Hand-over note after the visit to the arm-components buyer

The buyer supplies orthopaedic workshops, which build our hand into a forearm prosthesis for one wearer. They want an adult right myoelectric prosthetic hand in two builds: a standard one, and a short one for long stumps, whose wrist also tips forwards and back. They will take 1,000 of each a year.

**Use**
- Pinch 95 N, but never above 125 N. Open 85 mm between the covered tips and close fully within 0.6 s.
- Keep the grip with no current. With a flat battery, a helper must get the hand open with 200 N at the tips.
- Carry 220 N along the arm. The short build's locked wrist holds 22 N m.
- The other hand turns the wrist through at least 300° and takes the hand off without tools. The wrist must stay put under 1 N m.
- The short build tips 35° each way and locks in steps of 25° or finer.
- Wearers dislike gear whine: 50 dB(A) at 1 m.

**Limits**
- Closed length from the plug's end 180 mm for either build, and 90 mm across the palm.
- One of each together: 890 g.
- Supply 7.2 V, 2 A at most.
- Sweat and splashes at the wrist. The skin must pass ISO 10993 for skin contact.

**Fixed interfaces**
- The forearm coupling takes a 33 mm plug. It has a locking groove 5.3 mm from the plug's end, two keyways 5 mm wide and 38 mm across, and a four-pole coaxial pin for supply and two electrode signals.
- The standard build's cuff meets a 50 mm forearm.

**Cost**
Works cost should stay near €1,200 a hand.

**Our means**
We are a precision-engineering firm with machining, gear cutting, sheet-metal work, grinding and assembly. Outside suppliers cover casting, forging, moulding in plastics, rubber and metal, springs, printing, heat treatment, coatings and electronics.

---

**1. Pinching hard and closing fast on 2 A**

The finger tips stand 65 mm from their pivot and the thumb tip 55 mm from its own. A 95 N pinch therefore needs about 95 × (0.065 + 0.055) ≈ 11.4 N m at the finger pivot, taken as 11.5. Closing 54° in 0.6 s means 1.57 rad/s. With one fixed gear, the motor's stall torque times its free speed would have to reach 11.5 × 1.57 = 18 W before losses. A coreless motor of 17 × 24 mm, with 11.5 mN m stalled and 8,600 rpm, gives 10.4 W by that measure. So the hand gets this motor and two gears that change by themselves.

**2. One motor, three working digits**

A motor for each digit would add four more at 27 g, or 108 g before any gears. One motor drives index and middle finger as a pair, and a link swings the thumb against them. Ring and little finger follow on 1.8 mm spring wires, which give way when pushed.

**3. Two lengths from one set of parts**

- *Standard:* motor and gear cartridge stand in line along the forearm, and a bevel pair turns the drive across the palm.
- *Short:* the flexion wrist takes the space up to 49 mm. The in-line drive needs 65.5 mm from the motor's end to the pinion shaft, which would lengthen the hand by 30 mm to about 193 mm.
- Motor and cartridge end to end across the palm also lose. The motor would reach 42.5 mm toward the thumb side, and the covered hand would pass 90 mm.
- They therefore lie side by side, with their axes 19.9 mm apart, joined by a 1.5:1 toothed belt.

The cost aim decides the rest: most of the cartridge and clutch, the digits, the sector and the plug are common, so most gear parts run at 2,000 a year.

**4. A quiet train with a change of gear**

- *First stage:* three 7.9 mm rollers between a 1.5 mm shaft and a sprung 17.3 mm ring give 12.5:1. Teeth in that space would be about module 0.2, running at motor speed, where whine starts. The rollers pass 3 × 180 N × 0.08 × 0.75 mm = 32 mN m, against 17 mN m from the belt at stall.
- *Second stage:* 7, 26 and 59 teeth of module 0.3 give 9.43:1.
- *Change:* a wrap spring ties the sun straight to the output while the digits run free. A closing load unwinds it into a cup on the planet carrier, which takes over.
- *Last stages:* 3:1 spur gears or 3.75:1 bevels, then 9 teeth on a 45-tooth sector.

The low gear totals 2,659:1 in the short hand and 2,216:1 in the standard one. The standard motor needs 11.5 N m / 2,216 = 5.2 mN m without losses. At an estimated 50% efficiency that is 10.4 mN m and 1.7 A. The margin to stall is thin.

**5. Holding on, and letting go**

A self-locking worm is under 50% efficient, and with the other stages' losses on top the motor would stall. A coil spring in a 14 mm bore holds instead. The motor winds it clear, and the digits spread it. With 16 mN m of preload, 4.5 turns and friction of 0.08 it holds 16 × (e^2.26 − 1) ≈ 0.14 N m. A full pinch returns at most 11.5 / (5 × 3 × 9.43) = 0.08 N m.

A disc spring clutch on the pinion shaft limits the grip and lets the hand be forced open. Its nut is set by the pinch, to slip at 110 N. On the shaft that is 110 × 0.12 / 5 = 2.6 N m without losses, and 3.3 N m if the sector mesh and pivots lose 20%. The spring is drawn for 3.2 N m, which at a friction of 0.14 takes about 1,900 N: 1,900 × 0.14 × (6.9 + 5.1) mm, for the hub's flange and the spring's inner edge.

**6. Digits and frame**

Fingers are 5 mm and the thumb 7 mm of 7075 aluminium, drilled for lightness. Frame and 4 mm side plate carry the pivots between them in flanged bushes. The sector's teeth carry 11.5 N m / 16 mm ≈ 720 N over 7 mm of face, so sector and pinion are case-hardened. A horn on the side plate ends the opening. Between its foot threads and the board's rails, the standard frame's square tower is milled round to 30 mm. With its corners left on, the two hands would weigh 10 g more.

**7. A plug that turns, clicks and comes off**

Twenty 3.5 mm balls lock into the coupling's groove. Nine ball plungers ride on 40 notches: at about 7 N each, 9 × 7 N × 14 mm ≈ 0.9 N m, and friction should bring it to 1.1 to 1.3 N m. The last click either way drags a scalloped ring round by 9°, and the balls drop in. A heavy load off the axis can turn the wrist that far too, and hand and load would fall. A catch that the other hand presses must therefore bar the last click; the standard hand's wrist base and cuff hide the plug, so its place and how fingers reach it have to be worked out, and it costs a part and some grams.

**8. Locking the short wrist**

A friction joint would need a large clamp for 22 N m, so a 2 mm slide enters one of five slots, 20° apart. At 12 mm radius the load is 1,830 N, shared by two cheeks.

- The slide's teeth see about 490 MPa and the rotator's about 620 MPa, so both are hardened stainless steel.
- The button moves the slide 3.5 mm, 0.5 mm past the cheeks.
- The four M2.5 screws between rotator and plate are the most loaded screws in the wrist: about 1.1 kN, or 330 MPa, on each of the worst two.

**9. Skin, wires and control**

The skin is 2.4 mm silicone, which has no plasticiser to migrate. Folds let the standard hand's web stretch. Four wires run from the bought coaxial socket to the board. In the short hand they pass through slit grommets and bow round the flexion pin. The controller senses a full grip by motor current, which saves sensors and their cost. A switch cuts the motor off past the controller.

**Making it**

- Frames, side plates, digits, rotator: milled.
- Plug, wrist and cartridge bodies: turned, then milled; the cartridge housing is hardened and its bores are ground.
- Spur gears: hobbed. The toothed ring is broached.
- Bevels: moulded in metal, because a spur-gear hob cannot cut them.
- Link and lock slide: laser-cut. Cage, button, covers, pads and skins: moulded.
- At the wrist: anodised or PTFE-coated aluminium, brass and stainless steel.
- Bought: motor, bearings, bushes, belt, pulleys, plungers, balls, disc spring, switches, socket.

**Putting it together**

1. Build the roller stage on the end cap, in the open. Fill the cartridge from both ends and screw on both caps, which come off again for service.
2. Press bushes and pins. Set cartridge, pinion shaft, link, thumb and sector in the frame and close the side plate.
3. Fit the fingers, then the clutch. Set its slip to 110 N with a force gauge between the tips, and fit the guard. For this the standard hand's motor runs briefly on 8 V, since on 6 V it stalls at about 11.5 mN m × 2,216 × 0.5 / 0.12 m = 106 N. The short hand has no belt yet, so its input pulley is turned by hand.
4. Fit belt and cover (short), switch rod (standard), and the board.
5. Fit the wrist, thread the leads and add the plug. Each screw ring is drilled in its own plug body to time the release, so the two stay a pair.
6. Test, then pull on the skin. The standard hand's cuff band goes on last.

**Check against the brief**

| Target | Verdict |
|---|---|
| Pinch 95 N | To be tested; calculated at 1.7 A |
| Never above 125 N | To be tested; one slip torque of 3.2 N m for all hands would give about 107 N if the sector mesh and pivots lose 20%, but 133 N without losses. So each nut is set with a force gauge between the tips, to slip at 110 N, midway between 95 and 125 N |
| Opening 85 mm | Met: 119 mm between pad centres leaves about 98 mm between covered tips |
| Close in 0.6 s | To be tested; 54° at an estimated 110°/s is 0.49 s |
| Grip without current | To be tested; by calculation the brake holds a full pinch down to a friction of about 0.065 |
| Forced open at 200 N | To be tested; with the pinch set to 110 N, it takes 110 N without losses and 110 / 0.8² = 172 N if the sector mesh and pivots lose 20% |
| 220 N along the arm | To be tested; 73 N on each plug screw and 11 N on each ball if the pull is central, more if it hangs from the fingers |
| 22 N m locked | To be tested; calculated stresses in section 8. The plate is only 1.7 mm thick under the rotator screws' heads, and its bending there has yet to be calculated |
| Rotation 300° | Met: 342° before release begins |
| Stays put at 1 N m | To be tested with the supplier's plunger force. A heavy off-axis load will turn the wrist until it hangs below the axis |
| Removal without tools | Missed: the other hand can take the hand off, but so can a heavy load off the axis. The catch against that must be one that the hand that turns the wrist can also press; removal is then to be tested with it |
| Tipping 35°, steps of 25° | Met: 40° and 20° |
| 50 dB(A) | To be tested |
| Length 180 mm, width 90 mm | Met: about 158 and 163 mm long, 79 mm wide at most |
| 890 g for the two | Missed: estimated at 945 g with the standard frame's tower milled round. Pocketed frames and thinner skins must save another 55 g and the catch's weight; how much strength and wear allow has to be worked out |
| 7.2 V, 2 A | To be tested; 1.7 A expected in a full pinch. Stalled on the full 7.2 V, the 6 V motor would draw 1.9 × 7.2 / 6 = 2.3 A, so the controller must hold it to 6 V |
| Coupling and 50 mm cuff | Met in nominal sizes: plug 33 mm, balls 5.3 mm from its end, lugs 5 mm wide and 38 mm across, four poles; cuff 49.8 mm, 50.4 mm over its band. The lugs are drawn as large as their keyways, so they still need a minus tolerance |
| Sweat and splashes | To be tested. An O-ring seals the socket; the steel drive relies on the skin |
| ISO 10993 | To be tested |
| €1,200 | Not costed, which must be done before release; shared parts and sensing by current serve it |

The model below still lacks the catch and the other weight savings. I won't release it for manufacture before both are in.

design.py (build123d, millimetres) builds the pieces and their assembly, and ends with product, the parts list, where each made piece names the folder of its shop programs. Part 1 of 4:

FILE: design.py
import functools
import math
from bisect import bisect
from itertools import accumulate

from build123d import *


# Two right hands of one series: the short hand on its flexion wrist, and the standard hand. They share plug, digits and gear cartridge.
# In each hand z runs up the wrist's axis, x from the palm to the back, y from the index to the little finger.
HAND_GAP = 91
PRESS, RING_PRESS, BOND, PLAY = 0.02, 0.03, 0.04, 0.05  # the interference of reamed and of ground press fits, the gap of a bonded seat, and a shaft's undersize in a running fit
GROUND_PLAY, LEAD_IN = 0.03, 0.3  # a ground journal's undersize
CAP_HEAD, FOOT_HEAD, MOTOR_SCREW_HEAD = 5, 7.9, 3.5  # room for the heads of M2.5, M3 and M1.6 screws

# ---- Quick-disconnect plug. Profiles are (diameter, z) or (diameter, z, chamfer).
BALLS, BALL_D, BALL_R, BALL_Z = 20, 3.5, 15.6, 5.3
CAGE_D, CAGE_H, POCKET_W = 33, 7.5, 3.6
SPIGOT_D, FLANGE_D, FLANGE_Z, PLUG_TOP = 18, 33.5, 12.7, 16.7
PLUG_THREAD, PLUG_PITCH, PLUG_MOUTH, PLUG_END, PLUG_THREAD_TOP, SOCKET_TOP, O_RING_GAP = 15, 0.75, 20, 2.1, 7.2, 12, 0.8
PLUG_SCREW_R, PLUG_SCREW_ANGLES, PLUG_SCREW_SEAT = 13.4, (30, 150, 270), 15.3
# Nine plungers hold each click with 1.1 to 1.3 N m, their friction included, which the other hand can still turn. Their collars run in a groove of the click ring.
PLUNGER_R, PLUNGER_ANGLES, PLUNGER_D, PLUNGER_L, PLUNGER_BALL, PLUNGER_COLLAR_D, PLUNGER_COLLAR_T = 14, (0, 63, 90, 117, 180, 207, 234, 306, 333), 4, 5, 3, 4.6, 1
PLUG_PROFILE = [(SPIGOT_D - PLAY, PLUG_END, LEAD_IN), (SPIGOT_D - PLAY, FLANGE_Z), (FLANGE_D, FLANGE_Z, LEAD_IN), (FLANGE_D, PLUG_TOP, LEAD_IN), (PLUG_MOUTH, PLUG_TOP, LEAD_IN),
                (PLUG_MOUTH, 15.7), (12, 12.7), (12, SOCKET_TOP), (PLUG_THREAD - PLUG_PITCH, SOCKET_TOP), (PLUG_THREAD - PLUG_PITCH, PLUG_THREAD_TOP), (PLUG_THREAD, PLUG_THREAD_TOP), (PLUG_THREAD, PLUG_END)]
CLICK_LOW, CLICK_TOP, CLICK_RING_D, CLICK_LUG_R, CLICK_LUG_W, CLICK_LUG_Z, CLICK_WAIST, CLICK_WAIST_D = 7.6, 12.6, 35, 19, 5, 10.3, 9.5, 31
CLICK_PROFILE = [(32.5, CLICK_LOW, LEAD_IN), (32.5, CLICK_WAIST), (CLICK_WAIST_D, CLICK_WAIST), (CLICK_WAIST_D, CLICK_LUG_Z), (2 * CLICK_LUG_R, CLICK_LUG_Z), (2 * CLICK_LUG_R, CLICK_TOP), (SPIGOT_D, CLICK_TOP, LEAD_IN), (SPIGOT_D, CLICK_LOW, LEAD_IN)]
CLICKS, CLICK_D, CLICK_GROOVE_W, CLICK_FLOOR, PLUNGER_Z = 40, 2.1, 5, CLICK_TOP - PLUNGER_COLLAR_T, FLANGE_Z - PLUNGER_COLLAR_T
PLUNGER_STROKE = PLUNGER_Z - CLICK_FLOOR + (PLUNGER_BALL - math.sqrt(PLUNGER_BALL ** 2 - CLICK_D ** 2)) / 2  # a seated ball stands out so far; the rest of its travel is preload
KEY_W, KEY_TOP, KEY_SLOT_W, KEY_SLOT_TOP, KEY_R = 1.3, 8.8, 1.5, 9, 14.2  # two teeth of the cage key it to the click ring
CAGE_PROFILE = [(CAGE_D, 0, LEAD_IN), (CAGE_D - 0.2, CAGE_H), (2 * KEY_R, CAGE_H), (2 * KEY_R, 4.5), (30.3, 3.55), (30.4, 0)]
RACE_D, RACE_LOW, SCALLOP_D, SCALLOP_DEPTH = 2 * BALL_R - BALL_D - 0.04, 2.2, 3.5, 0.9
RACE_PROFILE = [(29.9, RACE_LOW), (29.9, 3.4), (RACE_D, 4.52), (RACE_D, CAGE_H, LEAD_IN), (SPIGOT_D + 0.1, CAGE_H, LEAD_IN), (SPIGOT_D + 0.1, RACE_LOW)]
# The wrist's last click, either way, drags the release ring against its springs and onto its stop: that is felt as 0.15 to 0.5 N m more, and frees the balls.
# The click holds it there while the hand is off. Turned back by one click, the ring springs home and locks.
# The screw ring gets its holes while it is screwed home in its own plug body, which times the drag screw to the clicks. The two stay a pair, and the ring is always tightened to that same angle.
WRIST_TURN, RELEASE_TURN = 180, 180 / BALLS
DRAG_R, DRAG_PIN_D, TRACK_W, TRACK_DEPTH = 11, 2, 2.5, 1.3  # the screw that drags the release ring, and its track
TRACK_GAP = 180 - WRIST_TURN + RELEASE_TURN + math.degrees((TRACK_W - DRAG_PIN_D) / 2 / DRAG_R)
RETURN_R, RETURN_ANGLES, RETURN_D, RETURN_WIRE, RETURN_COILS, RETURN_FREE, RETURN_FITTED = 10.55, (45, 135, 225, 315), 2.5, 0.45, 9, 8.4, 7.6  # the springs lie half in the release ring, half in the click ring
RETURN_Z, RETURN_WINDOW, RETURN_DEPTH, RETURN_CORNER = (CAGE_H + CLICK_LOW) / 2, (6.4, 12.3), 1.3, 0.8
DOWEL_D, SMALL_DOWEL_L, STOP_PIN_L, STOP_R, STOP_ANGLES, STOP_W, STOP_DEPTH = 2.5, 6, 5, 11, (90, 270), 2.7, 1.2  # two dowels in the click ring stop the release ring
RING_BORE, RING_TOP, RING_RELIEF, RING_RELIEF_D, SPANNER_HOLE, SPANNER_R = 11, 6.3, 3.4, 13.8, 2.5, 10.5
SCREW_RING_PROFILE = [(26, 0.2, LEAD_IN), (26, PLUG_END), (RING_RELIEF_D, PLUG_END), (RING_RELIEF_D, RING_RELIEF), (PLUG_THREAD, RING_RELIEF), (PLUG_THREAD, RING_TOP, 0.5), (RING_BORE, RING_TOP), (RING_BORE, 0.2, LEAD_IN)]
WIRE_D, WIRE_BEND, WIRE_XS, OUTLET_TOP, WIRE_Z = 0.9, 3.2, (-3.7, -2.7, 2.7, 3.7), 12.8, 17.4  # the socket's four leads are potted in

# ---- Flexion wrist of the short hand
BARREL_D, BARREL_TOP, HOUSING_D = 33, 22, 32.5
FLEX_Z, FLEX_RANGE, FLEX_STEP, RIDGE_R = 35, 40, 20, 8.8
# The leads' crimped contacts pass the bare holes and are then clicked into their plug. Each grommet is slit, is laid round two leads, and closes in its hole.
GROMMET_D, GROMMET_HOLE, GROMMET_L, GROMMET_SLIT, GROMMET_XS, WIRE_BOW = 3, 2.8, 7.5, 0.4, (3.2, 2.6), 6.5  # a pair in the barrel, a pair in the rotator
GROMMET_PROFILE = [(3.8, -0.8, 0.2), (3.8, 0), (GROMMET_D, 0), (GROMMET_D, GROMMET_L), (3.3, GROMMET_L), (2.6, GROMMET_L + 0.8), (0, GROMMET_L + 0.8), (0, -0.8)]
BARREL_LOW, BARREL_PILOT, BARREL_BOSS_D = BARREL_TOP - GROMMET_L, PLUG_TOP - 0.8, 11
BARREL_PROFILE = [(BARREL_BOSS_D, BARREL_LOW, LEAD_IN), (BARREL_BOSS_D, BARREL_PILOT), (PLUG_MOUTH - PLAY, BARREL_PILOT, LEAD_IN), (PLUG_MOUTH - PLAY, PLUG_TOP), (BARREL_D, PLUG_TOP, LEAD_IN), (BARREL_D, BARREL_TOP, 0.4), (0, BARREL_TOP), (0, BARREL_LOW)]
HOUSING_PROFILE = [(HOUSING_D, BARREL_TOP, 0.4), (HOUSING_D, FLEX_Z + RIDGE_R), (0, FLEX_Z + RIDGE_R), (0, BARREL_TOP)]
HOUSING_SCREWS, HOUSING_SCREW_SEAT, HOUSING_THREAD = [(x, y) for x in (-6.5, 6.5) for y in (-11, 11)], 19.5, 4.5
HOUSING_DOWELS, HOUSING_DOWEL_DEPTH = [(-11, 8.6), (11, 8.6)], 3  # they line up the lock slide's ways, and take the shear of a locked wrist
WINDOW_L, WINDOW_R, FLEX_PIN_D, FLEX_PIN_HEAD = 29, 1.6, 4, 12.2
ROTATOR_R, ROTATOR_W, ROTATOR_GROOVE, ROTATOR_NECK, ROTATOR_SLAB, ROTATOR_SPIGOT, ROTATOR_SCREW, ROTATOR_THREAD = 12.8, 12, 6, 12, 5, 0.8, 3.7, 5
LOCK_T, LOCK_SLOT, LOCK_ROOT, LOCK_TRAVEL, LOCK_LOW, LOCK_MARGIN = 2, 2.1, 11.3, 3.5, 19, 0.4
LOCK_RISER, LOCK_SPINE = (-14.3, -12.3), (-12.8, 6.2)  # from and to along y
BUTTON_Z, BUTTON_H, BUTTON_FLOOR = 32.6, 11.8, -7.8
BUTTON_OUTLINE = [(15.8, 0, -4), (7.8, BUTTON_H / 2, -4), (-7.8, BUTTON_H / 2, -4), (-15.8, 0, -4), (-10.3, -BUTTON_H / 2, -4), (10.3, -BUTTON_H / 2, -4)]
BUTTON_BACK = BUTTON_FLOOR - LOCK_TRAVEL
BUTTON_CORE_X, BUTTON_CORE_W, BUTTON_CORE_H, BUTTON_CORE_DEPTH = 3.2, 2, 8.4, 6.3
BUTTON_SPRING_X, BUTTON_SPRING_D, BUTTON_SPRING_WIRE, BUTTON_SPRING_HOLE, BUTTON_SPRING_SINK = 6.8, 3.2, 0.35, 3.5, 4.7
BUTTON_SPRING_COILS, BUTTON_SPRING_FREE, BUTTON_SPRING_FITTED = 7, 10.5, LOCK_TRAVEL + BUTTON_SPRING_SINK
PLATE_LOW, PLATE_STEP, PLATE_TOP, PLATE_W, PLATE_SEAT_W, PLATE_STRAIGHT = FLEX_Z + RIDGE_R + 0.1, 47.9, 49, 46.5, 49, 11
PLATE_RECESS, PLATE_RECESS_R, PLATE_RECESS_Z, CORNER_RELIEF = 13, 2.6, 46.4, 2
LIP_LOW, LIP_GRIP = 46.7, 0.3  # the shell's cuff has a lip that hooks under the plate's upper step

# ---- Wrist base and cuff band of the standard hand
BASE_TOP, BASE_MOTOR_D, BASE_SLOT_W, BASE_SLOT_END, BASE_GROOVE, BASE_GROOVE_D = 22.7, 18.5, 12, 20.3, (16.5, 20.5), 44.6
BASE_PROFILE = [(45.4, 13.3, LEAD_IN), (45.4, BASE_GROOVE[0]), (BASE_GROOVE_D, BASE_GROOVE[0]), (BASE_GROOVE_D, BASE_GROOVE[1]), (45.4, BASE_GROOVE[1]), (45.4, BASE_TOP, 0.6), (0, BASE_TOP), (0, PLUG_TOP),
                (FLANGE_D + PLAY, PLUG_TOP), (FLANGE_D + PLAY, 15.9, LEAD_IN), (42, 15.9), (42, 13.3)]
BAND_D, BAND_WALL, BAND_LOW, BAND_H = 50.4, 0.6, 15.4, 7.4

# ---- Digits and frames, as they stand in the standard hand. Outlines run anticlockwise: (x, z, r) is a boss of that radius, (x, z, -r) a rounded corner.
FINGER_AT, PINION_AT, THUMB_AT = (12, 98.5), (0, 83.5), (-28, 82)
SHORT_SHIFT, SHORT_OPEN = (2.5, 0.5), 2.5  # the short hand's pivots stand further back, and its digits a little wider
SHUT, WIDE = -6, 48  # the fingers' range
SIDE_OUT, SPLIT, BOSS_FACE, WALL_FACE, EAR_OUT, FRAME_OUT = -18.5, -14.5, -7.1, -4.3, -1, 5.2  # faces of the frame along y
SIDE_GAP, FINGER_T, SECTOR_T, LINK_T = 0.2, 5, 7, 2.5
INDEX_Y, SECTOR_Y, LINK_Y, MIDDLE_Y = SIDE_OUT - SIDE_GAP - FINGER_T, SPLIT + SIDE_GAP, BOSS_FACE, EAR_OUT + SIDE_GAP
CRANK, FINGER_CRANK_ANGLE, THUMB_CRANK_ANGLE = 10.5, 145, -56
PIVOT_D, PIN_D, COLLAR_RISE, COLLAR_T = 5, 4, 1.5, 0.8  # each pin is pressed in up to its collar
BUSH_D, BUSH_L, BUSH_FLANGE, BUSH_FLANGE_T, SHIM_T = 7, 4, 10, 1, 0.5  # wrapped bushes take an H7 seat of their nominal size, and an undersize journal
SMALL_BUSH_D, SMALL_BUSH_L, SMALL_FLANGE, SMALL_FLANGE_T, FLANGE_ROOM = 5.5, 6, 9, 0.75, BUSH_FLANGE + 0.2
BUSH, SMALL_BUSH = (PIVOT_D, BUSH_D, BUSH_L, BUSH_FLANGE, BUSH_FLANGE_T), (PIN_D, SMALL_BUSH_D, SMALL_BUSH_L, SMALL_FLANGE, SMALL_FLANGE_T)
SLEEVE_D, LINK_BORE, LINK_BUSH_D, LINK_W = 7.5, 6.5, 5, 5
LINK_BUSH_PROFILE = [(LINK_BUSH_D + PRESS, 0, 0.15), (LINK_BUSH_D + PRESS, LINK_T, 0.15), (PIN_D + PRESS, LINK_T), (PIN_D + PRESS, 0)]


def polar(radius, angle, centre=(0, 0)):
    return centre[0] + radius * math.cos(math.radians(angle)), centre[1] + radius * math.sin(math.radians(angle))


def heading(a, b):
    return math.degrees(math.atan2(b[1] - a[1], b[0] - a[0]))


def tang(tip, angle, radius, length):
    """The straight end of a digit, which takes the pad."""
    root = polar(-length, angle, tip)
    return [(*polar(radius, angle - 90, root), -12), (*tip, radius), (*polar(radius, angle + 90, root), -12)]


def pin_profile(d, start, seat_from, collar, end=None):
    """A ground pin: a journal, the seat that is pressed in, the collar that it stops on, and a second journal if it has one."""
    journal, top = d - GROUND_PLAY, collar + COLLAR_T
    beyond = [(journal, top), (journal, end, LEAD_IN), (0, end)] if end else [(0, top)]
    return [(journal, start, LEAD_IN), (journal, seat_from), (d + PRESS, seat_from + LEAD_IN), (d + PRESS, collar), (d + COLLAR_RISE, collar), (d + COLLAR_RISE, top), *beyond, (0, start)]


SECTOR_BACK, PIN_COLLAR = SECTOR_Y + SECTOR_T, SECTOR_T - COLLAR_T  # the digits' pins are measured from this face of sector and thumb
PIVOT_PIN_PROFILE = pin_profile(PIVOT_D, SECTOR_BACK - MIDDLE_Y - FINGER_T, 0, PIN_COLLAR, SECTOR_BACK - INDEX_Y)
THUMB_PIN_PROFILE = pin_profile(PIVOT_D, SECTOR_BACK - BOSS_FACE - BUSH_L, 0, PIN_COLLAR, SECTOR_BACK - SIDE_OUT)
LINK_PIN_PROFILE = pin_profile(PIN_D, SECTOR_BACK - WALL_FACE + 0.1, 0, PIN_COLLAR)
FLEX_PIN_PROFILE = pin_profile(FLEX_PIN_D, BUTTON_FLOOR + 0.05, ROTATOR_W / 2 + 0.2, FLEX_PIN_HEAD)
FINGER_CRANK, THUMB_CRANK = polar(CRANK, FINGER_CRANK_ANGLE), polar(CRANK, THUMB_CRANK_ANGLE)
FINGER_TIP, FINGER_TIP_ANGLE, THUMB_TIP, THUMB_TIP_ANGLE, TANG_R = (-44.6, 47.6), 165, (-25.8, 48.5), 106, 1.8
FINGER_OUTLINE = [(0, 0, 6), (-12, 38.5, -16), *tang(FINGER_TIP, FINGER_TIP_ANGLE, TANG_R, 13), (-19, 33, -16), (-11.5, 15.5, -20), (*FINGER_CRANK, 4.2)]
FINGER_HOLES = [(-5, 14, 5), (-8.3, 21.3, 5), (-11.8, 28, 4.5), (-16, 34.5, 4), (-21.5, 38.8, 3.5), (-26.5, 41.6, 2.5)]
THUMB_OUTLINE = [(*THUMB_CRANK, 4), (0, 0, 5.5), (-12, 19, -25), *tang(THUMB_TIP, THUMB_TIP_ANGLE, TANG_R, 12), (-18.5, 13, -30), (-7.5, -2.5, -15)]
THUMB_HOLES = [(-6.3, 5.5, 6), (-11.3, 11.5, 5), (-15, 17.8, 4.5), (-17.7, 23.7, 3.5), (-19.8, 29, 2.5)]
LINK_L = math.dist(polar(CRANK, FINGER_CRANK_ANGLE, FINGER_AT), polar(CRANK, THUMB_CRANK_ANGLE, THUMB_AT))
FINGER_PAD_D, THUMB_PAD_D, PAD_WIDER, PAD_TAPER, PAD_SOCKET, PAD_GRIP = 10.2, 12.8, 2, 0.8, 7, 0.3
BAR_D, BAR_END, BAR_SHANK, BAR_THREAD, BAR_THREAD_L, CORE_D = 6, 39.5, 5, 3, 6.8, 1.8  # the knuckle bar, and the spring wires in ring and little finger, which give way up to 20 N
BAR_KNURL = (MIDDLE_Y + LEAD_IN, MIDDLE_Y + FINGER_T - 0.7)  # from and to along y: a straight knurl, DIN 82 RAA 0.5, keys the bar in the middle finger
BAR_PROFILE = [(BAR_SHANK - 0.03, INDEX_Y + 2, 0.2), (BAR_SHANK - 0.03, MIDDLE_Y), (BAR_SHANK + PRESS, BAR_KNURL[0]), (BAR_SHANK + PRESS, MIDDLE_Y + FINGER_T), (BAR_D, MIDDLE_Y + FINGER_T),
               (BAR_D, BAR_END, 0.6), (0, BAR_END), (0, INDEX_Y + 2)]
CORE_ANGLE, CORE_BEND_R, CORE_FOOT, CORE_EYE = 92, 12, 2.5, (180, 2.8)  # each core ends in a loop, which spares the shell
RING_CORE, LITTLE_CORE = (20, [(15, 26), (13, 10), (11, 0)]), (36.5, [(10, 26), (6, 6), (7, 0)])  # y, then each straight with the bend after it
FRAME_TOP = [(16.8, 78.3, 3.9), (*FINGER_AT, 6), (2, 90.5, -6), (*THUMB_AT, 6)]
STOP_HORN, CRADLE_EASE = (8.5, 67, 2.2), 0.75  # distance, direction and radius of the side plate's horn, on which the fingers end their opening
SIDE_THREAD, POST_THREAD, GUARD_THREAD, DOWEL_DEPTH, STANDARD_FOOT_THREAD, SHORT_FOOT_THREAD = 5, 5.6, 4, 5, 7, 5.8
BLOCK_TOP, EYE_ROOM, PINION_ROOM, BOSS_R = 80.8, 15, FLANGE_ROOM / 2, 4.5
MID_TOP = [(24, 89.5), (-6, 89.5, -6), (-18.5, 78, -4), (-18.5, 70, -3), (-26, 66)]  # the frame is cut back above this line for the middle finger and the web

# ---- Standard hand's frame
DRIVE_Y, DRIVE_TOP, TOWER_W, TOWER_OUT, TOWER_TOP, RAIL_OUT, RAIL_W, RAIL_LOW = 3.4, 69, 29, 16, 68.7, 21, 5, 55.5
STANDARD_OUTLINE = [(-TOWER_W / 2, BASE_TOP), (TOWER_W / 2, BASE_TOP), (TOWER_W / 2, TOWER_TOP, -7), *FRAME_TOP, (-25, 69, -4), (-TOWER_W / 2, 60, -6)]
STANDARD_SIDE_OUTLINE = [(-9.5, 62.5, 4), (9.5, 62.5, 4), *FRAME_TOP, (-24, 70, -6)]
STANDARD_SIDE_SCREWS, STANDARD_DOWELS = [(9.5, 62.5), (16.5, 78), (-10, 74.5)], [(-9.5, 62.5), (10, 74.5)]
STANDARD_FOOT_SCREWS = [(x, y) for x in (-11.3, 11.3) for y in (-10.3, 12.7)]
TOWER_WINDOW, PINION_WELL_D, PINION_WELL_TOP = (12, 18, 36.5), 10.5, 75.5  # width, height and middle of the window over the motor
TOWER_WAIST, TOWER_WAIST_D = (34, 54), 30  # from and to along z: between foot threads and rails the tower is milled round, which saves 10 g and leaves a flat for the set screw
ROD_Z, ROD_D, ROD_Y, SWITCH_TRAVEL, STANDARD_POSTS = 65, 4, 18.9, 2, [(-12, 59), (12, 59)]
ROD_WAIST, ROD_WAIST_D = (-2.1, 0.1), 2
ROD_PROFILE = [(7, -21, 1.5), (7, -TOWER_W / 2 - SWITCH_TRAVEL), (ROD_D - PLAY, -TOWER_W / 2 - SWITCH_TRAVEL), (ROD_D - PLAY, ROD_WAIST[0]), (ROD_WAIST_D, ROD_WAIST[0]), (ROD_WAIST_D, ROD_WAIST[1]), (ROD_D - PLAY, ROD_WAIST[1]),
               (ROD_D - PLAY, TOWER_W / 2), (7, TOWER_W / 2), (7, 17, 1.5), (0, 17), (0, -21)]

# ---- Gears: (module, teeth, shift). Short hand: belt 1.5 x rollers 12.5 x planets 9.43 x spur wheel 3 x sector 5. Standard hand: rollers x planets x bevel wheel 3.75 x sector.
# The planets are bridged until the closing digits meet a load. A pinch of 95 N takes 11.5 N m at the sector, 2.9 at the pinion shaft, and 1.7 A of the motor (1.5 A with the belt).
SECTOR_GEAR, SHAFT_GEAR, WHEEL_GEAR, PINION_GEAR = (0.7, 45, -0.15), (0.7, 9, 0.6), (0.6, 42, 0), (0.6, 14, 0)
BEVEL_WHEEL_GEAR, BEVEL_PINION_GEAR = (0.6, 45, -0.35), (0.6, 12, 0.35)  # straight bevels, 4 wide
SUN_GEAR, PLANET_GEAR, RING_GEAR = (0.3, 7, 0.6), (0.3, 26, -0.6), (0.3, 59, -0.6)  # no undercut on the sun, contact ratio 1.17, and the three planets mesh out of step
BACKLASH, FINE_BACKLASH, BEVEL_BACKLASH, SHAFT_TIP_D, SUN_TIP_D = 0.04, 0.025, 0.06, 8.3, 2.92
SECTOR_FIRST, SECTOR_TEETH = 216, 10  # direction of the sector's first tooth
SECTOR_CRANK, SECTOR_HOLE, SECTOR_HOLE_D = polar(CRANK, FINGER_CRANK_ANGLE - SECTOR_FIRST), polar(8.3, 25), 5
HARDENED_PLAY = 0.06  # in bores that are broached and then hardened
HUB_FLATS, PINION_FLATS, CLIP_D, CLIP_T, CLIP_GROOVE, JOURNAL_D = 3.7, 3.3, 3.2, 0.6, 0.7, PIVOT_D - GROUND_PLAY

HUB_FROM, HUB_D, HUB_FLANGE_D, WHEEL_FROM, WHEEL_WEB, WHEEL_TO, WHEEL_BORE, WHEEL_RECESS = FRAME_OUT + BUSH_FLANGE_T + 0.1, 9, 18.6, 9.4, 11.2, 12.9, 8, 19
DISC_SPRING, DISC_SPRING_FITTED, WASHER_D, WASHER_T = (20, 10.2, 1.25, 1.75), 1.47, 12.5, 1  # the spring's outside, inside, thickness and free height
WASHER_FROM, NUT_THREAD, NUT_FLATS, NUT_H, SHAFT_RELIEF_D, SHAFT_RELIEF, SHAFT_END = WHEEL_TO + DISC_SPRING_FITTED, 4, 7, 2, 3.1, (14.4, 15.5), 18.3
GUARD_R, GUARD_WALL, GUARD_H, GUARD_OPEN, GUARD_HOLE, GUARD_EAR, GUARD_EAR_R, GUARD_EAR_T = 14, 1, 10.5, 7, 13.4, (15.8, 8.5), 2.5, 1.5  # a hood between wheel and palm, measured from the pinion shaft


def tip_diameter(gear):
    module, teeth, shift = gear
    return module * (teeth + 2 + 2 * shift)


def wheel_inside(front):
    """What both wheels have inside, from the back to the front of the rim."""
    return [(WHEEL_BORE, WHEEL_TO), (WHEEL_BORE, WHEEL_WEB, 0.2), (WHEEL_RECESS, WHEEL_WEB), (WHEEL_RECESS + 0.1, front)]


def bevel_tip(gear, mate):
    """The diameter of a bevel gear's tip cone for each millimetre from its apex, along the axis."""
    module, teeth, shift = gear
    return 2 * math.tan(math.atan2(teeth, mate[1]) + math.atan2(2 * (1 + shift), math.hypot(teeth, mate[1])))


WHEEL_PROFILE = [(tip_diameter(WHEEL_GEAR), WHEEL_FROM), (tip_diameter(WHEEL_GEAR), WHEEL_TO), *wheel_inside(WHEEL_FROM)]
HUB_PROFILE = [(HUB_D, HUB_FROM, LEAD_IN), (HUB_D, WHEEL_FROM), (HUB_FLANGE_D, WHEEL_FROM, LEAD_IN), (HUB_FLANGE_D, WHEEL_WEB), (WHEEL_BORE - GROUND_PLAY, WHEEL_WEB), (WHEEL_BORE - GROUND_PLAY, WHEEL_TO - 0.1, LEAD_IN), (0, WHEEL_TO - 0.1), (0, HUB_FROM)]
WASHER_PROFILE = [(DISC_SPRING[1] - 0.2, WHEEL_TO + 0.2, 0.2), (DISC_SPRING[1] - 0.2, WASHER_FROM), (WASHER_D, WASHER_FROM), (WASHER_D, WASHER_FROM + WASHER_T, 0.2), (0, WASHER_FROM + WASHER_T), (0, WHEEL_TO + 0.2)]
SHAFT_PROFILE = [(JOURNAL_D, SIDE_OUT, LEAD_IN), (JOURNAL_D, SPLIT + 0.1), (SHAFT_TIP_D, SPLIT + 0.1), (SHAFT_TIP_D, BOSS_FACE), (JOURNAL_D, BOSS_FACE), (JOURNAL_D, SHAFT_RELIEF[0], LEAD_IN),
                 (SHAFT_RELIEF_D, SHAFT_RELIEF[0]), (SHAFT_RELIEF_D, SHAFT_RELIEF[1]), (NUT_THREAD, SHAFT_RELIEF[1]), (NUT_THREAD, SHAFT_END, LEAD_IN), (0, SHAFT_END), (0, SIDE_OUT)]
# The shop has no bevel generator, so both bevels are moulded in metal, with round roots
BEVEL_D, BEVEL_RIM, BEVEL_BACK_D, BEVEL_WHEEL_TIP = BEVEL_WHEEL_GEAR[0] * BEVEL_WHEEL_GEAR[1], 9.2, 22.6, bevel_tip(BEVEL_WHEEL_GEAR, BEVEL_PINION_GEAR)
BEVEL_WHEEL_PROFILE = [(BEVEL_D - 0.1, DRIVE_Y + (BEVEL_D - 0.1) / BEVEL_WHEEL_TIP), (BEVEL_D, BEVEL_RIM), (BEVEL_BACK_D + 0.2, BEVEL_RIM + 0.6), (BEVEL_BACK_D, WHEEL_TO), *wheel_inside(DRIVE_Y + (WHEEL_RECESS + 0.1) / BEVEL_WHEEL_TIP)]

# ---- Gear cartridge, along its axis from the motor's face
CARTRIDGE_D, CARTRIDGE_L, HOUSING_END, SEAT_D, CAP_T, MOTOR_BOSS_D, MOTOR_SCREW_R, MOTOR_SCREW_SEAT = 22, 27, 25, 20, 2.5, 6, 6, 1.1
LOCK_HOLE_Z, LOCK_HOLE_D, LOCK_HOLE_DEPTH = 9, 3.1, 1.5
MOTOR_D, MOTOR_L, MOTOR_SHAFT_D, MOTOR_SHAFT_L, MOTOR_TAG_X, MOTOR_THREAD, INPUT_SHAFT_L = 17, 24, 1.5, 7.5, 5.2, 2.5, 12
MOTOR_SCREWS, MOTOR_ROOM = [polar(MOTOR_SCREW_R, 90 + 120 * k) for k in range(3)], MOTOR_D + 0.5
# Both caps come off for service. The end cap stops on a shoulder, and two set screws in its rim peg it to the housing; two countersunk screws hold the nose cap.
CAP_SHOULDER_D, CAP_SCREW, CAP_SCREW_L, CAP_SCREW_R, PEG_HOLE, NOSE_SCREW_HEAD, NOSE_SCREW_Z = 19.4, 1.6, 3, 10.85, 1.65, 3, 23
CAP_PROFILE = [(SEAT_D - PLAY, 0, 0.2), (SEAT_D - PLAY, CAP_T, 0.1), (MOTOR_BOSS_D + 0.02, CAP_T), (MOTOR_BOSS_D + 0.02, 0)]

# Friction stage. The thin ring floats on two lugs and is sprung over the rollers with 180 N each; in traction grease (friction 0.08) they pass 32 mN m from the shaft.
# It is built on the end cap, in the open: three jaws squeeze the ring between the rollers' places, so that these drop in and nothing pushes on the shaft.
ROLLER_D, ROLLER_W, ROLLER_Z, FRICTION_END, POST_D, POST_BORE = 7.9, 3, 2.65, 6.05, 1.94, 2
FRICTION_RING_D, ROLLER_ORBIT = MOTOR_SHAFT_D + 2 * ROLLER_D, (MOTOR_SHAFT_D + ROLLER_D) / 2
FRICTION_PRELOAD, FRICTION_RING_OUT, FRICTION_RING_Z, LUG_W, LUG_LOW, LUG_SLOT_W, LUG_ANGLE = 0.08, 19.2, (CAP_T + 0.1, FRICTION_END - 0.1), 2.4, 1.7, 2.5, 60
FRICTION_RING_PROFILE = [(FRICTION_RING_OUT, LUG_LOW), (FRICTION_RING_OUT, FRICTION_RING_Z[1], 0.2), (FRICTION_RING_D - FRICTION_PRELOAD, FRICTION_RING_Z[1]), (FRICTION_RING_D - FRICTION_PRELOAD, LUG_LOW)]
ROLLER_PROFILE = [(ROLLER_D, 0, 0.2), (ROLLER_D, ROLLER_W, 0.2), (POST_BORE + 0.2, ROLLER_W), (POST_BORE + 0.2, 0)]

# Backlock. Its spring presses on the bore with 16 mN m. The carrier's dog draws either tang forward and so frees it; the hub's dog pushes a tang back and spreads it.
# It then holds a grip until the safety clutch slips. Open digits that are forced shut turn it through the high gear, and it slips in its bore before a tang gives way.
BACKLOCK_WIRE, BACKLOCK_T, BACKLOCK_PITCH, TANG_BEND, TANG_END = 0.8, 0.55, 0.57, 1.6, 3.1  # flat wire, wound on edge
BACKLOCK_D, BACKLOCK_PRELOAD, BACKLOCK_Z, BACKLOCK_TURNS, BACKLOCK_END = 14, 0.3, 7.2, 4.5, 11
DISC_D, DOG_D, DOG_FLAT, SPINDLE_D = BACKLOCK_D - 0.4, 10.2, 1, 2.2  # each dog has 13 degrees of play between the tangs
SPIDER_POSTS, SPIDER_DISC, SPIDER_DOG, SPIDER_END, SPIDER_BOSS_D = 2.75, 5.8, 6.8, 10.15, 3.6
SPIDER_PROFILE = [(DISC_D, SPIDER_POSTS), (DISC_D, SPIDER_DOG), (DOG_D, SPIDER_DOG), (DOG_D, SPIDER_END), (SPINDLE_D + PLAY, SPIDER_END), (SPINDLE_D + PLAY, SPIDER_POSTS)]
SUN_BEARING, INPUT_BEARING, SUN_BEARING_Z = (3, 7, 2), (1.5, 6, 2.5), 11.1  # 618/3 and 601X, open; both are bonded, since a press would take up their play
SUN_JOURNAL, SUN_SEAT, SUN_SHOULDER = SUN_BEARING[0] - 0.02, SUN_BEARING[1] + 0.03, SUN_BEARING_Z + SUN_BEARING[2]
LOCK_HUB_DOG, LOCK_HUB_DISC, LOCK_HUB_BACK, DOG_BORE, SPLINE_PILOT = 6.9, 10.25, 10.85, 5, 1.7

# Toothed stage
TEETH_Z, PLANET_Z, PLANET_W, TOOTHED_RING_END, TOOTHED_RING_BORE, SUN_TEETH, SUN_ENDS = 13.4, 13.55, 3, 16.6, 16.5, (13.3, 17.7), (7.7, 19.8)
PLANET_ORBIT = SUN_GEAR[0] * (SUN_GEAR[1] + PLANET_GEAR[1]) / 2
CARTRIDGE_PROFILE = [(CARTRIDGE_D - PLAY, 0, LEAD_IN), (CARTRIDGE_D - PLAY, HOUSING_END), (SEAT_D, HOUSING_END, 0.2), (SEAT_D, TEETH_Z), (6, TEETH_Z), (6, SUN_SHOULDER), (SUN_SEAT, SUN_SHOULDER),
                     (SUN_SEAT, BACKLOCK_END), (BACKLOCK_D, BACKLOCK_END), (BACKLOCK_D, FRICTION_END, 0.4), (CAP_SHOULDER_D, FRICTION_END), (CAP_SHOULDER_D, CAP_T), (SEAT_D, CAP_T), (SEAT_D, 0, LEAD_IN)]
LOCK_HUB_PROFILE = [(DOG_D, LOCK_HUB_DOG), (DOG_D, LOCK_HUB_DISC), (DISC_D, LOCK_HUB_DISC), (DISC_D, LOCK_HUB_BACK), (4, LOCK_HUB_BACK), (4, SUN_BEARING_Z), (SUN_JOURNAL, SUN_BEARING_Z), (SUN_JOURNAL, SUN_TEETH[0], 0.2),
                    (SPLINE_PILOT, SUN_TEETH[0]), (SPLINE_PILOT, LOCK_HUB_DISC), (DOG_BORE, LOCK_HUB_DISC), (DOG_BORE, LOCK_HUB_DOG)]
SUN_PROFILE = [(SPINDLE_D, SUN_ENDS[0], 0.15), (SPINDLE_D, SUN_TEETH[0]), (SUN_TIP_D, SUN_TEETH[0]), (SUN_TIP_D, SUN_TEETH[1]), (SPINDLE_D, SUN_TEETH[1]), (SPINDLE_D, SUN_ENDS[1], 0.15), (0, SUN_ENDS[1]), (0, SUN_ENDS[0])]
TOOTHED_RING_PROFILE = [(SEAT_D + RING_PRESS, TEETH_Z, LEAD_IN), (SEAT_D + RING_PRESS, TOOTHED_RING_END), (TOOTHED_RING_BORE, TOOTHED_RING_END), (TOOTHED_RING_BORE, TEETH_Z)]

# Two-speed unit. One spring grips the sun's hub with its first turns and the output drum with the others. Opening winds it tight on both. Closing unwinds it, with its end against the drum's collar:
# from 14 mN m it lies in the carrier's cup, which then drives it, up to 2 N m at a friction of 0.08, while the hub slips at 21 mN m. The two hands close with opposite turns, so their springs are wound opposite ways.
COIL_WIRE, COIL_T, COIL_PITCH = 0.7, 0.4, 0.42  # flat wire, wound on edge
DRUM_D, SHIFT_GAP, SHIFT_Z, HUB_TURNS, DRUM_TURNS, HUB_FREE, DRUM_FREE = 11.3, 0.15, 17.9, 4.5, 11, 95, 30  # FREE: degrees that these turns are wound further than they sit
SHIFT_R, CUP_BORE, TAIL_Z, TAIL_RISE = (DRUM_D + COIL_WIRE - PLAY) / 2, DRUM_D + 2 * (COIL_WIRE + SHIFT_GAP), (HUB_TURNS + DRUM_TURNS) * COIL_PITCH, 0.5
CARRIER_POSTS, CARRIER_DISC, CUP_FLOOR, CUP_END, CUP_D, CARRIER_BORE = 13.5, 16.65, 17.6, 25.75, 14.8, 3.1
CARRIER_PROFILE = [(CUP_D, CARRIER_POSTS), (CUP_D, CUP_END, 0.2), (CUP_BORE, CUP_END, 0.2), (CUP_BORE, CUP_FLOOR), (CARRIER_BORE, CUP_FLOOR), (CARRIER_BORE, CARRIER_POSTS)]
SHIFT_HUB_PROFILE = [(DRUM_D, SUN_TEETH[1], 0.1), (DRUM_D, SUN_ENDS[1], 0.1), (SPLINE_PILOT, SUN_ENDS[1]), (SPLINE_PILOT, SUN_TEETH[1])]
HEAD_Z, HEAD_END, HEAD_D, HEAD_FLATS, COLLAR_Z, DRUM_BORE = 19.9, 20.9, 7.5, 5, 24.65, 9
DRUM_PROFILE = [(DRUM_D, HEAD_Z, 0.1), (DRUM_D, COLLAR_Z), (CUP_BORE - PLAY, COLLAR_Z), (CUP_BORE - PLAY, CUP_END), (DRUM_BORE, CUP_END), (DRUM_BORE, HEAD_END), (HEAD_FLATS - 0.2, HEAD_END), (HEAD_FLATS - 0.2, HEAD_Z)]
PINION_Z, PINION_W, OUTPUT_END, NOSE_Z, NOSE_GROOVE, NOSE_FLOOR = CARTRIDGE_L + SMALL_FLANGE_T + 0.05, 3.5, 32.8, 21, (DRUM_BORE - 0.4, CUP_D + 0.2), CUP_END + 0.1
OUTPUT_D, OUTPUT_CLIP, BEVEL_SOCKET = PIN_D - GROUND_PLAY, PINION_Z + PINION_W + 0.05, 2.8
BEVEL_STUB_D, BEVEL_FLATS = 3.5, 2.3  # the shaft's end is stepped down, which leaves the bevel pinion a rim under its teeth
OUTPUT_HEAD = [(0, HEAD_Z), (HEAD_D, HEAD_Z, 0.2), (HEAD_D, HEAD_END), (OUTPUT_D, HEAD_END)]
OUTPUT_PROFILE = [*OUTPUT_HEAD, (OUTPUT_D, OUTPUT_CLIP), (CLIP_D, OUTPUT_CLIP), (CLIP_D, OUTPUT_CLIP + CLIP_GROOVE), (OUTPUT_D, OUTPUT_CLIP + CLIP_GROOVE), (OUTPUT_D, OUTPUT_END, LEAD_IN), (0, OUTPUT_END)]
BEVEL_SHAFT_PROFILE = [*OUTPUT_HEAD, (OUTPUT_D, PINION_Z), (BEVEL_STUB_D, PINION_Z), (BEVEL_STUB_D, PINION_Z + BEVEL_SOCKET - 0.05, 0.2), (0, PINION_Z + BEVEL_SOCKET - 0.05)]
BEVEL_APEX, BEVEL_PINION_TIP, BEVEL_PINION_D, BEVEL_BOSS_D = PINION_AT[1] - DRIVE_TOP + CARTRIDGE_L, bevel_tip(BEVEL_PINION_GEAR, BEVEL_WHEEL_GEAR), 8.7, 5.8
BEVEL_HEEL, BEVEL_TOE = BEVEL_APEX - BEVEL_D / 2, BEVEL_APEX - WHEEL_RECESS / 2
BEVEL_PINION_PROFILE = [(BEVEL_BOSS_D, PINION_Z), (BEVEL_BOSS_D, BEVEL_HEEL), (BEVEL_PINION_D, BEVEL_HEEL), (BEVEL_PINION_D, BEVEL_APEX - BEVEL_PINION_D / BEVEL_PINION_TIP), (WHEEL_RECESS / 2 * BEVEL_PINION_TIP, BEVEL_TOE), (0, BEVEL_TOE), (0, PINION_Z)]
NOSE_PROFILE = [(SEAT_D - PLAY, NOSE_Z, LEAD_IN), (SEAT_D - PLAY, HOUSING_END), (CARTRIDGE_D - PLAY, HOUSING_END), (CARTRIDGE_D - PLAY, CARTRIDGE_L, LEAD_IN), (SMALL_BUSH_D, CARTRIDGE_L, LEAD_IN), (SMALL_BUSH_D, NOSE_Z)]

# ---- Short hand's frame and belt drive
BELT_PITCH, BELT_TEETH, BELT_W, MOTOR_PULLEY, INPUT_PULLEY, BELT_SPAN, PULLEY_FLANGE, PULLEY_Y = 2, 35, 3, 12, 18, 19.9, 0.5, -18.9  # GT2 teeth


def shifted(*spots):
    """Places of the standard hand's frame, moved to the short hand's."""
    return [(x + SHORT_SHIFT[0], z + SHORT_SHIFT[1], *rest) for x, z, *rest in spots]


SHORT_FINGER_AT, SHORT_PINION_AT, SHORT_THUMB_AT = shifted(FINGER_AT, PINION_AT, THUMB_AT)
CARTRIDGE_ANGLE, MOTOR_ANGLE = 285.5, 199
CARTRIDGE_AT = polar(WHEEL_GEAR[0] * (WHEEL_GEAR[1] + PINION_GEAR[1]) / 2, CARTRIDGE_ANGLE, SHORT_PINION_AT)
MOTOR_AT = polar(BELT_SPAN, MOTOR_ANGLE, CARTRIDGE_AT)
SHORT_MOTOR_SCREWS, SHORT_BACK = [(MOTOR_AT[0] + x, MOTOR_AT[1] + z) for x, z in MOTOR_SCREWS], 21
SHORT_OUTLINE = [(-21.3, PLATE_TOP), (SHORT_BACK, PLATE_TOP), (SHORT_BACK, 71, -10), *shifted(*FRAME_TOP), (-23, 69.5, -5)]
SHORT_SIDE_OUTLINE = [(-20, PLATE_TOP + 0.3, -8), (19.5, PLATE_TOP + 0.3, -6), (SHORT_BACK, 68, -10), *shifted(*FRAME_TOP), (-23, 69.5, -5)]
SHORT_SIDE_SCREWS, SHORT_DOWELS = [(9.5, 53), (19.2, 78.8), (-5.3, 76.9)], [(-3, 53.5), (14.3, 78.9)]
SHORT_FOOT_SCREWS = [(x, y) for x in (-18.5, 16.5) for y in (-9.5, 0.5)]
TUNNEL_W, TUNNEL_H, WEB_GAP, SPACER_L = 10, 4.5, 6, 12
GUARD_SCREWS = [(PINION_AT[0] + side * GUARD_EAR[0], PINION_AT[1] - GUARD_EAR[1]) for side in (-1, 1)]
SHORT_POSTS = shifted(*GUARD_SCREWS)  # the short board's spacers stand on the guard's ears
COVER_SCREWS, COVER_WALL, COVER_H, COVER_RADII, COVER_EAR = [(-9.3, 72.8), (2, 54), (15.3, 57.3)], 1.2, 6.3, (8.4, 6.4), 2.7

# ---- Boards, as x and z in the hand
BOARD_T, POST_HOLE = 1.6, 2.2
STANDARD_BOARD = [(-10, 45), (10, 45), (14.5, 52), (14.5, 76), (-14.5, 76), (-14.5, 52)]
SHORT_BOARD = [(-11, 56), (15, 56), (21, 68), (21, 91), (12, 91), (6, 83), (-11, 83), (-16, 78), (-16, 66)]
STANDARD_PLUGS, SHORT_PLUGS, PLUG_WAY, PLUG_H = [(-3.5, 73), (5.5, 73)], [(-1.5, 79.5), (7.5, 79.5)], 2, 8  # the pin rows of the wrist's and the motor's socket, JST PH; their pins are cropped to 0.8 under the board, clear of the clutch nut
SLIDE_SWITCH_LEGS, LEG_HOLE = 8.2, 1.5
SLIDE_SWITCH_AT, PUSH_SWITCH_AT, PUSH_BUTTON_Y, PUSH_TRAVEL = (0, ROD_Z - 7.35), (18.3, 85.5), 1.4, 0.3

# ---- Hand shells. A row is one section: its palm-side and back-side edge (x, z, x, z), its span y0 to y1,
# how full it is (2 is an ellipse)
SHELL_WALL = 2.4
STANDARD_PALM = [
    (-24.9, 13, 24.9, 13, -24.9, 24.9, 2, 0), (-24.9, 23, 24.9, 23, -24.9, 24.9, 2, 0), (-26.2, 33, 24.6, 33, -25.5, 26.5, 2, 0),
    (-29, 44, 24.4, 44, -26.5, 31, 2.15, 0), (-29, 57, 24.5, 57, -28, 37, 2.4, 0), (-25, 72, 24.7, 71, -30.5, 42, 3, 0),
    (-19, 88.5, 25, 85, -32.3, 44.5, 3.6, 0), (-5.5, 100, 24.3, 99, -32.5, 45.5, 3.7, 2), (-4.3, 110, 19.7, 111, -32, 45.5, 3.8, 2.5)]
STANDARD_THUMB = [
    (-21, 96.2, -40.8, 68.5, -28, 8.5, 2.2), (-32, 99, -49.2, 84.5, -24, 3, 2.1), (-37.3, 106.4, -53.4, 99.5, -22.3, 0.7, 2),
    (-41.2, 117.3, -57.7, 112, -21.3, -0.3, 2), (-43.3, 128, -61.1, 125, -21.3, -0.3, 2), (-48, 136.6, -62.8, 135.3, -18.8, -2.8, 2)]
STANDARD_FINGERS = [
    [(-6.5, 119.5, 12.3, 124, -30.8, -11.7), (-11.6, 128, 2.8, 138.8, -30, -12.2), (-19, 134, -10.2, 146.6, -29.6, -12.8),
     (-27, 137.7, -23, 150.4, -29.2, -13.2), (-34.7, 139.2, -32.7, 153, -29.2, -13.2), (-39.6, 143, -39.4, 154.2, -27.2, -15.2)],
    [(-6.5, 119.5, 12.3, 124, -7.7, 10.3), (-11.6, 128.2, 2.8, 139, -7.3, 10.4), (-19, 134, -10.2, 147.2, -6.7, 10.1),
     (-27, 137.7, -23, 150.8, -6.3, 9.7), (-34.5, 139.2, -32.5, 153, -6.3, 9.7), (-39.3, 143, -39.1, 154.2, -4.3, 7.7)],
    [(-6.5, 119.3, 11, 123.7, 12.3, 28.7), (-10.5, 128, 2, 138.2, 12.4, 28.4), (-16, 135, -7, 147, 12.6, 28.2),
     (-21, 140.5, -15, 152.3, 12.8, 28), (-25.6, 144.5, -21.2, 155.8, 13, 27.8), (-29.4, 149.3, -26.4, 158, 14.7, 26.1)],
    [(-7, 117.5, 9.3, 121.5, 30.7, 45.5), (-10.5, 123.5, 4, 131, 30.7, 45.3), (-14.3, 128.3, -2.5, 138, 30.8, 45),
     (-18.2, 132.7, -8.5, 142.5, 30.9, 44.8), (-21.2, 136.5, -13, 145, 31.1, 44.5), (-22.9, 140.5, -17.5, 146.3, 32.6, 43)]]
SHORT_PALM = [
    (-26.6, 46.6, 26.6, 46.6, -32.1, 32.1, 2.2, 0), (-26.6, 50.5, 26.4, 50.5, -32.2, 32.3, 2.22, 0), (-27.2, 55, 25.9, 55, -32.6, 33.3, 2.35, 0),
    (-29, 60, 25.6, 60, -33.5, 35, 2.6, 0), (-29, 69, 25.8, 69, -33.5, 39, 3, 0), (-21, 79, 27, 79, -33.3, 42.5, 3.4, 1),
    (-13, 90, 29, 90, -32.5, 44.5, 3.4, 3), (-4.5, 101, 27.6, 101, -32, 45.5, 3.4, 6), (-2, 112, 23.5, 112, -31.3, 45.5, 3.5, 9)]
SHORT_THUMB = [
    (-19, 96.5, -38.3, 73.7, -29, 9.5, 2.3), (-30.3, 101, -46.2, 87, -25.3, 3.7, 2.1), (-35.3, 108, -51.1, 100.7, -22.8, 1.2, 2),
    (-39, 117.5, -56.8, 112.3, -21.3, -0.3, 2), (-42.4, 128, -60.6, 124.5, -21.3, -0.3, 2), (-47.9, 136.2, -62.7, 134.6, -18.8, -2.8, 2)]
SHORT_FINGERS = [
    [(-2.5, 120.7, 18, 125.3, -30.4, -11.7), (-7.3, 129.3, 9.3, 140.3, -30, -12.2), (-14.6, 135.8, -4, 149.4, -29.6, -12.8),
     (-22.6, 140, -17.9, 153.3, -29.2, -13.2), (-30, 141.8, -27.9, 155.3, -29.2, -13.2), (-34.8, 146, -34.2, 156.2, -27.2, -15.2)],
    [(-3, 121, 17.8, 125.7, -7.7, 10.3), (-7.5, 129.6, 9, 140.7, -7.3, 10.4), (-14.6, 135.8, -4, 150, -6.7, 10.1),
     (-22.6, 139.8, -17.8, 154, -6.3, 9.7), (-30, 141.8, -27.8, 155.8, -6.3, 9.7), (-34.8, 146, -34.2, 156.2, -4.3, 7.7)],
    [(-6, 120.7, 13, 125.2, 12.3, 28.7), (-9.5, 130, 4.5, 140, 12.4, 28.4), (-15, 138, -5, 149.5, 12.6, 28.2),
     (-20.5, 144, -13, 155.5, 12.8, 28), (-25.5, 149, -20.5, 160, 13, 27.8), (-29.5, 154.3, -26.5, 163, 14.7, 26.1)],
    [(-10.5, 119, 7, 123, 30.7, 45.5), (-13.7, 125, 1.5, 132.5, 30.7, 45.3), (-17, 130, -5, 139.5, 30.8, 45),
     (-21, 134.5, -11, 144, 30.9, 44.8), (-23.8, 138.3, -15.5, 146.7, 31.1, 44.5), (-25.3, 142, -20, 148, 32.6, 43)]]
SHELL_LEAN, THUMB_ROOT, FINGER_ROOT = 12, (-5, -12, 52), 4.5  # the shells are drawn leaning, square to the roots at which the digits bend; these are measured from the pivots

THUMB_ROOT_ROW, FAIRING = 3, 60  # the palm row at which the thumb's mound begins, and the rounds that blend it
SWELL_WAY = (-0.9, 0, 0.4)  # the palm's cushion stands out over the wheel guard, by so much at each row and place
STANDARD_SWELL = {(6, 14): 2, (6, 15): 3, (6, 16): 2, (7, 14): 1.5, (7, 15): 1.5, (7, 16): 1}
SHORT_SWELL = {(6, 14): 1.2, (6, 15): 1, (6, 16): 0.8, (7, 14): 0.5, (7, 15): 0.3}
TIP_DOME = 0.27  # height of each tip over its last row, as a share of that row's width
WEB_FOLDS = [(-29.8, -1, 45, 200), (-23, -1, 40, 218), (-16.3, 0, 40, 220), (-9.7, 2, 50, 210), (-4.3, 5.5, 110, 194)]  # x on the web's ridge, drift, and the angles at both ends
WEB_CORE, FOLD_R, FOLD_DEPTH = (-10.5, 80), 1.6, 1.1  # y and z of the line that the folds run round

# ---- Sketches

def chamfered(profile):
    """A profile's corners as (diameter, z), with its chamfers cut."""
    points = []
    for before, (d, z, *cut), after in zip([profile[-1], *profile], profile, [*profile[1:], profile[0]]):
        for other in (before, after) if cut else ():
            share = cut[0] / math.hypot((other[0] - d) / 2, other[1] - z)
            points.append((d + (other[0] - d) * share, z + (other[1] - z) * share))
        points += [] if cut else [(d, z)]
    return points


def half_section(profile):
    with BuildSketch(Plane.XZ) as section:
        Polygon(*[(d / 2, z) for d, z in chamfered(profile)], align=None)
    return section.sketch


def outline(corners):
    """The flat shape inside an outline of bosses and rounded corners."""
    corners = [(*c, 0)[:3] for c in corners]
    ways = [heading(a, b) + math.degrees(math.asin((max(a[2], 0) - max(b[2], 0)) / math.dist(a[:2], b[:2]))) for a, b in zip(corners, corners[1:] + corners[:1])]
    arcs = []
    for (x, y, r), come, go in zip(corners, ways[-1:] + ways, ways):
        turn = (go - come) % 360 if r > 0 else (go - come + 180) % 360 - 180
        radius = math.copysign(r, turn)
        centre = (x, y) if r >= 0 else polar(radius / math.cos(math.radians(turn / 2)), come + turn / 2 + 90, (x, y))
        arcs.append([polar(radius, come + turn * share - 90, centre) for share in (0, 0.5, 1)])
    with BuildSketch() as shape:
        with BuildLine():
            for arc, following in zip(arcs, arcs[1:] + arcs[:1]):
                if math.dist(arc[0], arc[2]) > 1e-6:
                    ThreePointArc(*arc)
                Line(arc[2], following[0])
        make_face()
    return shape.sketch


def at_y(y):
    """The plane of x and z at y; it faces the thumb side, so that a negative amount runs toward +y."""
    return Plane.XZ.offset(-y)


@functools.cache
def toothed(gear, backlash, tip_d=None, root_d=None):
    """An involute spur gear of 20 degrees, with a tooth on +x."""
    module, teeth, shift = gear
    base = module * teeth / 2 * math.cos(math.radians(20))
    tip, root = (tip_d or tip_diameter(gear)) / 2, (root_d or module * (teeth - 2.5 + 2 * shift)) / 2
    start, edges = max(base, root), []
    radii, foot = [start + (tip - start) * share for share in (0, 0.06, 0.22, 0.55, 1)], half_tooth(gear, backlash, start)
    for k in range(teeth):
        at, pitch = 360 * k / teeth, 360 / teeth
        rise, fall = ([polar(r, at + side * half_tooth(gear, backlash, r)) for r in radii][::-side] for side in (-1, 1))
        floor = [polar(root, at + angle) for angle in (foot, pitch / 2, pitch - foot)]
        edges += [Edge.make_three_point_arc(*arc) for arc in (rise[:3], rise[2:], (rise[-1], polar(tip, at), fall[0]), fall[:3], fall[2:], floor)]
        edges += [Edge.make_line(fall[-1], floor[0]), Edge.make_line(floor[-1], polar(start, at + pitch - foot))] if root < start else []
    return Face(Wire(edges))


def half_tooth(gear, backlash, radius):
    """Half the angle that a tooth takes up at a radius."""
    module, teeth, shift = gear
    normal, involute = math.radians(20), lambda a: math.tan(a) - a
    here = math.acos(min(module * teeth / 2 * math.cos(normal) / radius, 1))
    return math.degrees((math.pi / 2 + 2 * shift * math.tan(normal) - backlash / module) / teeth + involute(normal) - involute(here))


def two_flats(d, across):
    with BuildSketch() as bore:
        Circle(d / 2)
        Rectangle(d, across, mode=Mode.INTERSECT)
    return bore.sketch


def hole(at, way, *steps):
    """The room of a stepped hole from a point along a direction; each step is (diameter, depth) or (diameter, depth, diameter at that depth)."""
    profile, depth = [(0, 0)], 0
    for d, to, *narrow in steps:
        profile += [(d, depth), (*(narrow or [d]), to)]
        depth = to
    profile = [p for p, q in zip(profile, [*profile[1:], (0, depth)]) if p != q] + [(0, depth)]
    with BuildPart() as room:
        revolve(Plane(at, z_dir=way) * half_section(profile), Axis(at, way))
    return room.part


def tapped(at, way, d, depth):
    """A blind thread: the tap drill goes three pitches further, and ends in its point."""
    core, bottom = d - PITCHES[d], depth + 3 * PITCHES[d]
    return hole(at, way, (d, depth), (core, bottom), (core, bottom + 0.3 * core, 0))


def seat(at, way, d, depth):
    """A bore with a lead-in."""
    return hole(at, way, (d + 2 * LEAD_IN, LEAD_IN, d), (d, depth))


def sunk_seat(at, way, room, sunk, d, depth):
    """A bore with a lead-in, under a counterbore for a flange or collar."""
    return hole(at, way, (room, sunk), (d + 2 * LEAD_IN, sunk + LEAD_IN, d), (d, depth))


def pin_seat(at, way, d, depth, sunk=COLLAR_T):
    return sunk_seat(at, way, d + COLLAR_RISE + 0.2, sunk, d, depth)


def dowel_seat(at, way, d, depth):
    """A blind reamed hole; the dowel stops on the step to the drilled end."""
    core = round(d - 0.2, 1)
    return hole(at, way, (d + 2 * LEAD_IN, LEAD_IN, d), (d, depth), (core, depth + 0.6), (core, depth + 0.6 + 0.18 * core, 0))


def countersunk(at, way, d, depth):
    """The hole of an ISO 10642 screw."""
    return hole(at, way, (2.24 * d, (2.24 * d - CLEAR[d]) / 2, CLEAR[d]), (CLEAR[d], depth))


def disc(d, length):
    return [(d, 0), (d, length), (0, length), (0, 0)]


def turned(profile):
    with BuildPart() as piece:
        revolve(half_section(profile), Axis.Z)
    return piece.part


PITCHES, CLEAR = {1.6: 0.35, 2: 0.4, 2.5: 0.45, 3: 0.5, 4: 0.7}, {1.6: 1.8, 2: 2.4, 2.5: 2.9, 3: 3.4}
UP, DOWN, ULNAR, RADIAL = (0, 0, 1), (0, 0, -1), (0, 1, 0), (0, -1, 0)


# ---- Plug

def make_plug_body():
    with BuildPart() as plug:
        revolve(half_section(PLUG_PROFILE), Axis.Z)
        for angle in PLUG_SCREW_ANGLES:
            add(hole((*polar(PLUG_SCREW_R, angle), FLANGE_Z), UP, (CAP_HEAD, PLUG_SCREW_SEAT - FLANGE_Z), (CLEAR[2.5], 5)), mode=Mode.SUBTRACT)
        for angle in PLUNGER_ANGLES:
            add(hole((*polar(PLUNGER_R, angle), FLANGE_Z), UP, (PLUNGER_D - PRESS, 5)), mode=Mode.SUBTRACT)
    return plug.part


def return_windows():
    with BuildSketch() as windows:
        for angle in RETURN_ANGLES:
            with Locations(polar(sum(RETURN_WINDOW) / 2, angle)):
                RectangleRounded(RETURN_WINDOW[1] - RETURN_WINDOW[0], RETURN_FITTED, RETURN_CORNER, rotation=angle)
    return windows.sketch


def make_return_spring():
    return tube(RETURN_D - 2 * RETURN_WIRE, RETURN_D, RETURN_FITTED)


def click_groove():
    with BuildSketch(Plane.XY.offset(CLICK_TOP)) as groove:
        Circle(PLUNGER_R + CLICK_GROOVE_W / 2)
        Circle(PLUNGER_R - CLICK_GROOVE_W / 2, mode=Mode.SUBTRACT)
    return groove.sketch
